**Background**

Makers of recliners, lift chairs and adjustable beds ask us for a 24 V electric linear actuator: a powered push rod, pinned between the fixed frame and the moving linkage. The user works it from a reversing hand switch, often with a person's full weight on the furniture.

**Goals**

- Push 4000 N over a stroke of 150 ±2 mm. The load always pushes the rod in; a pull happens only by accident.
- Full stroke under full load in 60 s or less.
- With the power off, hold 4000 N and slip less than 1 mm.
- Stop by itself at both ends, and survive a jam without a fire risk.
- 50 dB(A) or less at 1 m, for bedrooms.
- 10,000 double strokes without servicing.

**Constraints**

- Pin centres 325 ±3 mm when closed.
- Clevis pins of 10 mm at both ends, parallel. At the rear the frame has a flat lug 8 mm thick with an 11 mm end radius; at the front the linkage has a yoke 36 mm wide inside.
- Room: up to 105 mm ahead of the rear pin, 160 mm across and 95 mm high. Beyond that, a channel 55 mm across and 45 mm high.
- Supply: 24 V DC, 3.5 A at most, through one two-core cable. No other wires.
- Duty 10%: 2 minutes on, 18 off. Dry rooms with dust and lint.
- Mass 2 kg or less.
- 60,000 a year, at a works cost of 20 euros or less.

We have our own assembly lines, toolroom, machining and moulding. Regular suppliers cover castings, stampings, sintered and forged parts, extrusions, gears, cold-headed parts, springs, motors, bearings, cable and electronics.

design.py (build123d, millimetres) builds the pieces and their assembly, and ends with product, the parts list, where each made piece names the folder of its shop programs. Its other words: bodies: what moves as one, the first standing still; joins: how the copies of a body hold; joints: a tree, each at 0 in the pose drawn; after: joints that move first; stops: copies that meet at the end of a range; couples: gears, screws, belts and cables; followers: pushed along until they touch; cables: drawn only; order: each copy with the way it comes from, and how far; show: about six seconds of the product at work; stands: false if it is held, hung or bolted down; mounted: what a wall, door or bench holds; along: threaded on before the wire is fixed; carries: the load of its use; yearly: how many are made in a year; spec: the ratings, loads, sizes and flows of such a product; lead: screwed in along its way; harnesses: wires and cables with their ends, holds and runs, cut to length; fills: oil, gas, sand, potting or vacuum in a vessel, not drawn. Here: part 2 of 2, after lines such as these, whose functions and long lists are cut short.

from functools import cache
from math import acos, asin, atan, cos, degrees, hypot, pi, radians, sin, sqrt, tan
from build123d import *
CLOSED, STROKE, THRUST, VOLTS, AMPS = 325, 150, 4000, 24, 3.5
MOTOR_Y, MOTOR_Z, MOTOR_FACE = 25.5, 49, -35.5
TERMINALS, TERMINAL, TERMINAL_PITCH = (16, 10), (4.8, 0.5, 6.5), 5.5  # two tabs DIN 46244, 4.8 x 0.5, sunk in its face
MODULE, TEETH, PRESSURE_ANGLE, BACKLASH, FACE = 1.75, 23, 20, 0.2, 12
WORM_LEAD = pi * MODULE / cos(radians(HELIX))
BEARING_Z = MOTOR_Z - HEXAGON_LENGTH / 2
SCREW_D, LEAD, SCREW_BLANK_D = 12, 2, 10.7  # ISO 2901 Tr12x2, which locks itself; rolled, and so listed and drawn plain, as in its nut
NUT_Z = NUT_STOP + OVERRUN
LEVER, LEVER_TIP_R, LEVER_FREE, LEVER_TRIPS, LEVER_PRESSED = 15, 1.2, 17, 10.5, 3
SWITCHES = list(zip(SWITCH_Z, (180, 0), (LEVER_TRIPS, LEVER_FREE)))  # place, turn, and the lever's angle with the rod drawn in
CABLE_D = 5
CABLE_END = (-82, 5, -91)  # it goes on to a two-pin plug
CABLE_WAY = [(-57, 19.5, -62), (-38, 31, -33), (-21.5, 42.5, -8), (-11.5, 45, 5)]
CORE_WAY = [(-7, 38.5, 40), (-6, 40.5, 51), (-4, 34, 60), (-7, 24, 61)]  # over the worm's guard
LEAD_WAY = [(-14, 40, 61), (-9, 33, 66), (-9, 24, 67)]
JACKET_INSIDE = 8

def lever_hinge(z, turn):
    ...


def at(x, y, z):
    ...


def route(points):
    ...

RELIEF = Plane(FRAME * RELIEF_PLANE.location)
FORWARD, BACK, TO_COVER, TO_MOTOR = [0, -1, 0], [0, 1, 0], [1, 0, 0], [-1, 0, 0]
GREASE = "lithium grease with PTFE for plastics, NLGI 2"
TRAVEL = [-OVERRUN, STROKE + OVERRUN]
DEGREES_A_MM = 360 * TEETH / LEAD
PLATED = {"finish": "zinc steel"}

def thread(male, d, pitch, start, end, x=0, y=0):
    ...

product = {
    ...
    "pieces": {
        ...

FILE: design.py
        "Cap screw": {"bought": "button-head tapping screw ST4.2 x 9.5", "material": "steel", **PLATED, "grams": 1.4,
                      "threads": [thread(True, 4.2, -1.4, 0, -9.5)]},
        "Rod set screw": {"bought": "ISO4026 M4x4", **PLATED},
        "Worm pin": {"bought": "slotted spring pin ISO 8752 3x12", "material": "spring steel", "finish": "steel", "grams": 0.5},
    },
    "bodies": {
        "frame": ["Gear housing-1"],
        "armature": ["Motor shaft-1", "Worm-1", "Worm pin-1"],
        "spindle": ["Lead screw-1", "Worm wheel-1", "Thrust bearing inner ring-1", "Bearing inner ring-1", "Guide ring-1", "Stop screw-1"],
        "ram": ["Drive nut-1", "Catch nut-1", "Push rod-1", "Rod set screw-1", "Rod end-1"],
        "rear lever": ["Switch lever-1"],
        "front lever": ["Switch lever-2"],
    },
    "joins": [
        ["Worm pin-1", "Worm-1", "press"], ["Worm pin-1", "Motor shaft-1", "press"],
        ["Worm bush-1", "Housing cover-1", "press"],
        ["Thrust bearing outer ring-1", "Rear fork-1", "press"],
        ["Thrust bearing inner ring-1", "Lead screw-1", "press"], ["Bearing inner ring-1", "Lead screw-1", "press"],
        ["Rod end-1", "Push rod-1", "press"],
        ["Catch nut-1", "Drive nut-1", "press"],
        ["Limit switch-1", "Switch strip-1", "solder"], ["Limit switch-2", "Switch strip-1", "solder"],  # by their pins
    ],
    "joints": [
        {"name": "motor", "type": "hinge", "on": "frame", "moves": "armature", "at": at(0, MOTOR_Y, MOTOR_Z), "axis": TO_MOTOR,
         "range": [v * DEGREES_A_MM for v in TRAVEL]},
        {"name": "screw", "type": "hinge", "on": "frame", "moves": "spindle", "at": at(0, 0, BEARING_Z), "axis": BACK},
        {"name": "stroke", "type": "slide", "on": "frame", "moves": "ram", "at": at(0, 0, NUT_Z), "axis": FORWARD, "range": TRAVEL},
        *[{"name": f"{end} switch", "type": "hinge", "on": "frame", "moves": f"{end} lever", "at": lever_hinge(z, turn).position,
           "axis": TO_MOTOR if turn else TO_COVER, "range": [-angle, LEVER_FREE - angle]} for end, (z, turn, angle) in zip(("rear", "front"), SWITCHES)],
    ],
    "stops": [{"joint": "stroke", "at": TRAVEL[0], "between": ["Drive nut-1", "Bearing inner ring-1"]},
              {"joint": "stroke", "at": TRAVEL[1], "between": ["Drive nut-1", "Guide ring-1"]}],
    "couples": [{"follows": "screw", "drive": "motor", "ratio": 1 / TEETH, "between": ["Worm wheel-1", "Worm-1"]},
                {"follows": "stroke", "drive": "screw", "ratio": LEAD / 360, "between": ["Drive nut-1", "Lead screw-1"]}],
    "followers": [{"joint": "rear switch", "between": ["Switch lever-1", "Drive nut-1"], "toward": 1},
                  {"joint": "front switch", "between": ["Switch lever-2", "Drive nut-1"], "toward": 1}],
    "fills": [{"in": "Gear housing-1", "of": GREASE, "litres": 0.004},  # on worm and wheel
              {"in": "Outer tube-1", "of": GREASE, "litres": 0.004}],  # on thread, lugs and guide ring
    # Both harnesses are soldered to the loose strip on the bench; in the housing they are only laid and plugged.
    "harnesses": [
        {"name": "Motor leads", "after": "Motor screw-2",
         "ends": {"motor": {"on": "Motor-1", "by": "spade 4.8", "at": at(MOTOR_FACE - TERMINAL[2], MOTOR_Y + TERMINALS[0], MOTOR_Z + TERMINALS[1]),
                            "out": TO_COVER, "row": FORWARD, "pitch": TERMINAL_PITCH},
                  "strip": {"board": "Switch strip-1", "ref": "J2", "out": TO_COVER, "after": "Limit switch-2"}},
         "runs": [["motor", 55, *route(LEAD_WAY), "strip"]],
         "wires": [["MOTOR", "motor.1", "strip.1", "AWG20 red", AMPS], ["B", "motor.2", "strip.2", "AWG20 black", AMPS]]},
        {"name": "Supply cable", "after": "Strain relief-1",
         "ends": {"supply": {"by": "open", "at": at(*CABLE_END), "out": at(*CABLE_WAY[0]) - at(*CABLE_END)},
                  "jacket": {"by": "strip", "at": RELIEF.offset(-JACKET_INSIDE).origin, "along": -RELIEF.z_dir},
                  "strip": {"board": "Switch strip-1", "ref": "J1", "out": TO_COVER, "after": "Limit switch-2"}},
         "holds": {"relief": {"by": "Strain relief-1", "at": RELIEF.origin, "along": -RELIEF.z_dir}},
         "runs": [["supply", 146, *route(CABLE_WAY), "relief", JACKET_INSIDE, "jacket"], ["jacket", 70, *route(CORE_WAY), "strip"]],
         "cables": [{"kind": "2x0.5 cable", "d": CABLE_D, "from": "supply", "to": "jacket",
                     "cores": [["A", "1", "1", "brown", AMPS], ["B", "2", "2", "blue", AMPS]]}],
         "wires": [["A", "jacket.1", "strip.1", "0.5 mm2 brown", AMPS], ["B", "jacket.2", "strip.2", "0.5 mm2 blue", AMPS]]}],
    "order": [
        {"put": ["Gear housing-1"]},
        {"group": "strip", "steps": [
            {"put": ["Switch strip-1"]},
            {"put": ["Limit switch-1", "Switch lever-1", "Limit switch-2", "Switch lever-2"], "from": TO_COVER, "travel": 10}]},
        {"group": "nut", "steps": [
            {"put": ["Drive nut-1"]},
            {"put": ["Catch nut-1"], "from": BACK, "travel": 12}]},
        {"group": "spindle", "steps": [
            {"put": ["Lead screw-1"]},
            {"put": ["Worm wheel-1"], "from": BACK, "travel": 28},
            {"put": ["Thrust bearing inner ring-1", "Thrust bearing outer ring-1"], "from": BACK, "travel": 12},
            {"put": ["Bearing inner ring-1", "Bearing outer ring-1"], "from": FORWARD, "travel": 225},
            {"put": ["Rear fork-1"], "from": BACK, "travel": 12},
            {"put": ["@nut"], "from": FORWARD, "travel": 210},
            {"put": ["Guide ring-1"], "from": FORWARD, "travel": 5},
            {"put": ["Stop screw-1"], "from": FORWARD, "travel": 15},
            {"put": ["Push rod-1"], "from": FORWARD, "travel": 195},
            {"put": ["Rod set screw-1"], "from": TO_COVER, "travel": 6}]},
        {"group": "tube", "steps": [  # the strip lies beside the rod, with the cam between its switches, as the tube goes over both
            {"put": ["@spindle"]},
            {"put": ["@strip"], "from": TO_MOTOR, "travel": 15},
            {"put": ["Outer tube-1"], "from": FORWARD, "travel": 275}]},
        {"put": ["@tube"], "from": TO_COVER, "travel": 35},
        {"group": "motor", "steps": [
            {"put": ["Motor-1", "Motor brush carrier-1", "Motor shaft-1"]},
            {"put": ["Worm-1"], "from": TO_COVER, "travel": 15},
            {"put": ["Worm pin-1"], "from": [0, 0, 1], "travel": 15}]},
        # Only the armature turns as the worm winds into mesh; the can goes in straight
        {"put": ["@motor"], "from": TO_MOTOR, "travel": 50, "lead": WORM_LEAD, "at": at(0, MOTOR_Y, MOTOR_Z)},
        {"put": ["Motor screw-1", "Motor screw-2"], "from": TO_COVER, "travel": 50},
        {"put": ["Strain relief-1"], "from": TO_COVER, "travel": 20},
        {"group": "cover", "steps": [{"put": ["Housing cover-1"]}, {"put": ["Worm bush-1"], "from": TO_MOTOR, "travel": 15}]},
        {"put": ["@cover"], "from": TO_COVER, "travel": 25},
        {"put": [f"Housing screw-{n}" for n in range(1, 5)], "from": TO_COVER, "travel": 30},
        {"put": ["Front cap-1"], "from": FORWARD, "travel": 80},
        {"put": ["Cap screw-1"], "from": TO_MOTOR, "travel": 10},
        {"put": ["Rod end-1"], "from": FORWARD, "travel": 35},
    ],
    "show": [{"move": {"motor": STROKE * DEGREES_A_MM}, "seconds": 3, "steady": True}, {"move": {"motor": 0}, "seconds": 3, "steady": True}],
    "stands": False,
    "mounted": ["Rear fork-1"],  # it swivels on a pin, and the rod end's pin steadies it
    "carries": [{"on": ["Rod end-1"], "newtons": THRUST, "way": BACK}],
    "spec": {"volts": VOLTS, "watts": VOLTS * AMPS, "grams": 1700,
             "mates": [["Rear fork-1", "clevis pin 10"], ["Rod end-1", "clevis pin 10"]],
             "work": [{"drive": "motor", "by": "motor", "out": "stroke", "travel": STROKE, "newtons": THRUST, "rated": 270}],
             "loads": [{"on": "Rod end-1", "newtons": THRUST, "way": BACK, "at": at(0, 0, CLOSED)}]},
}
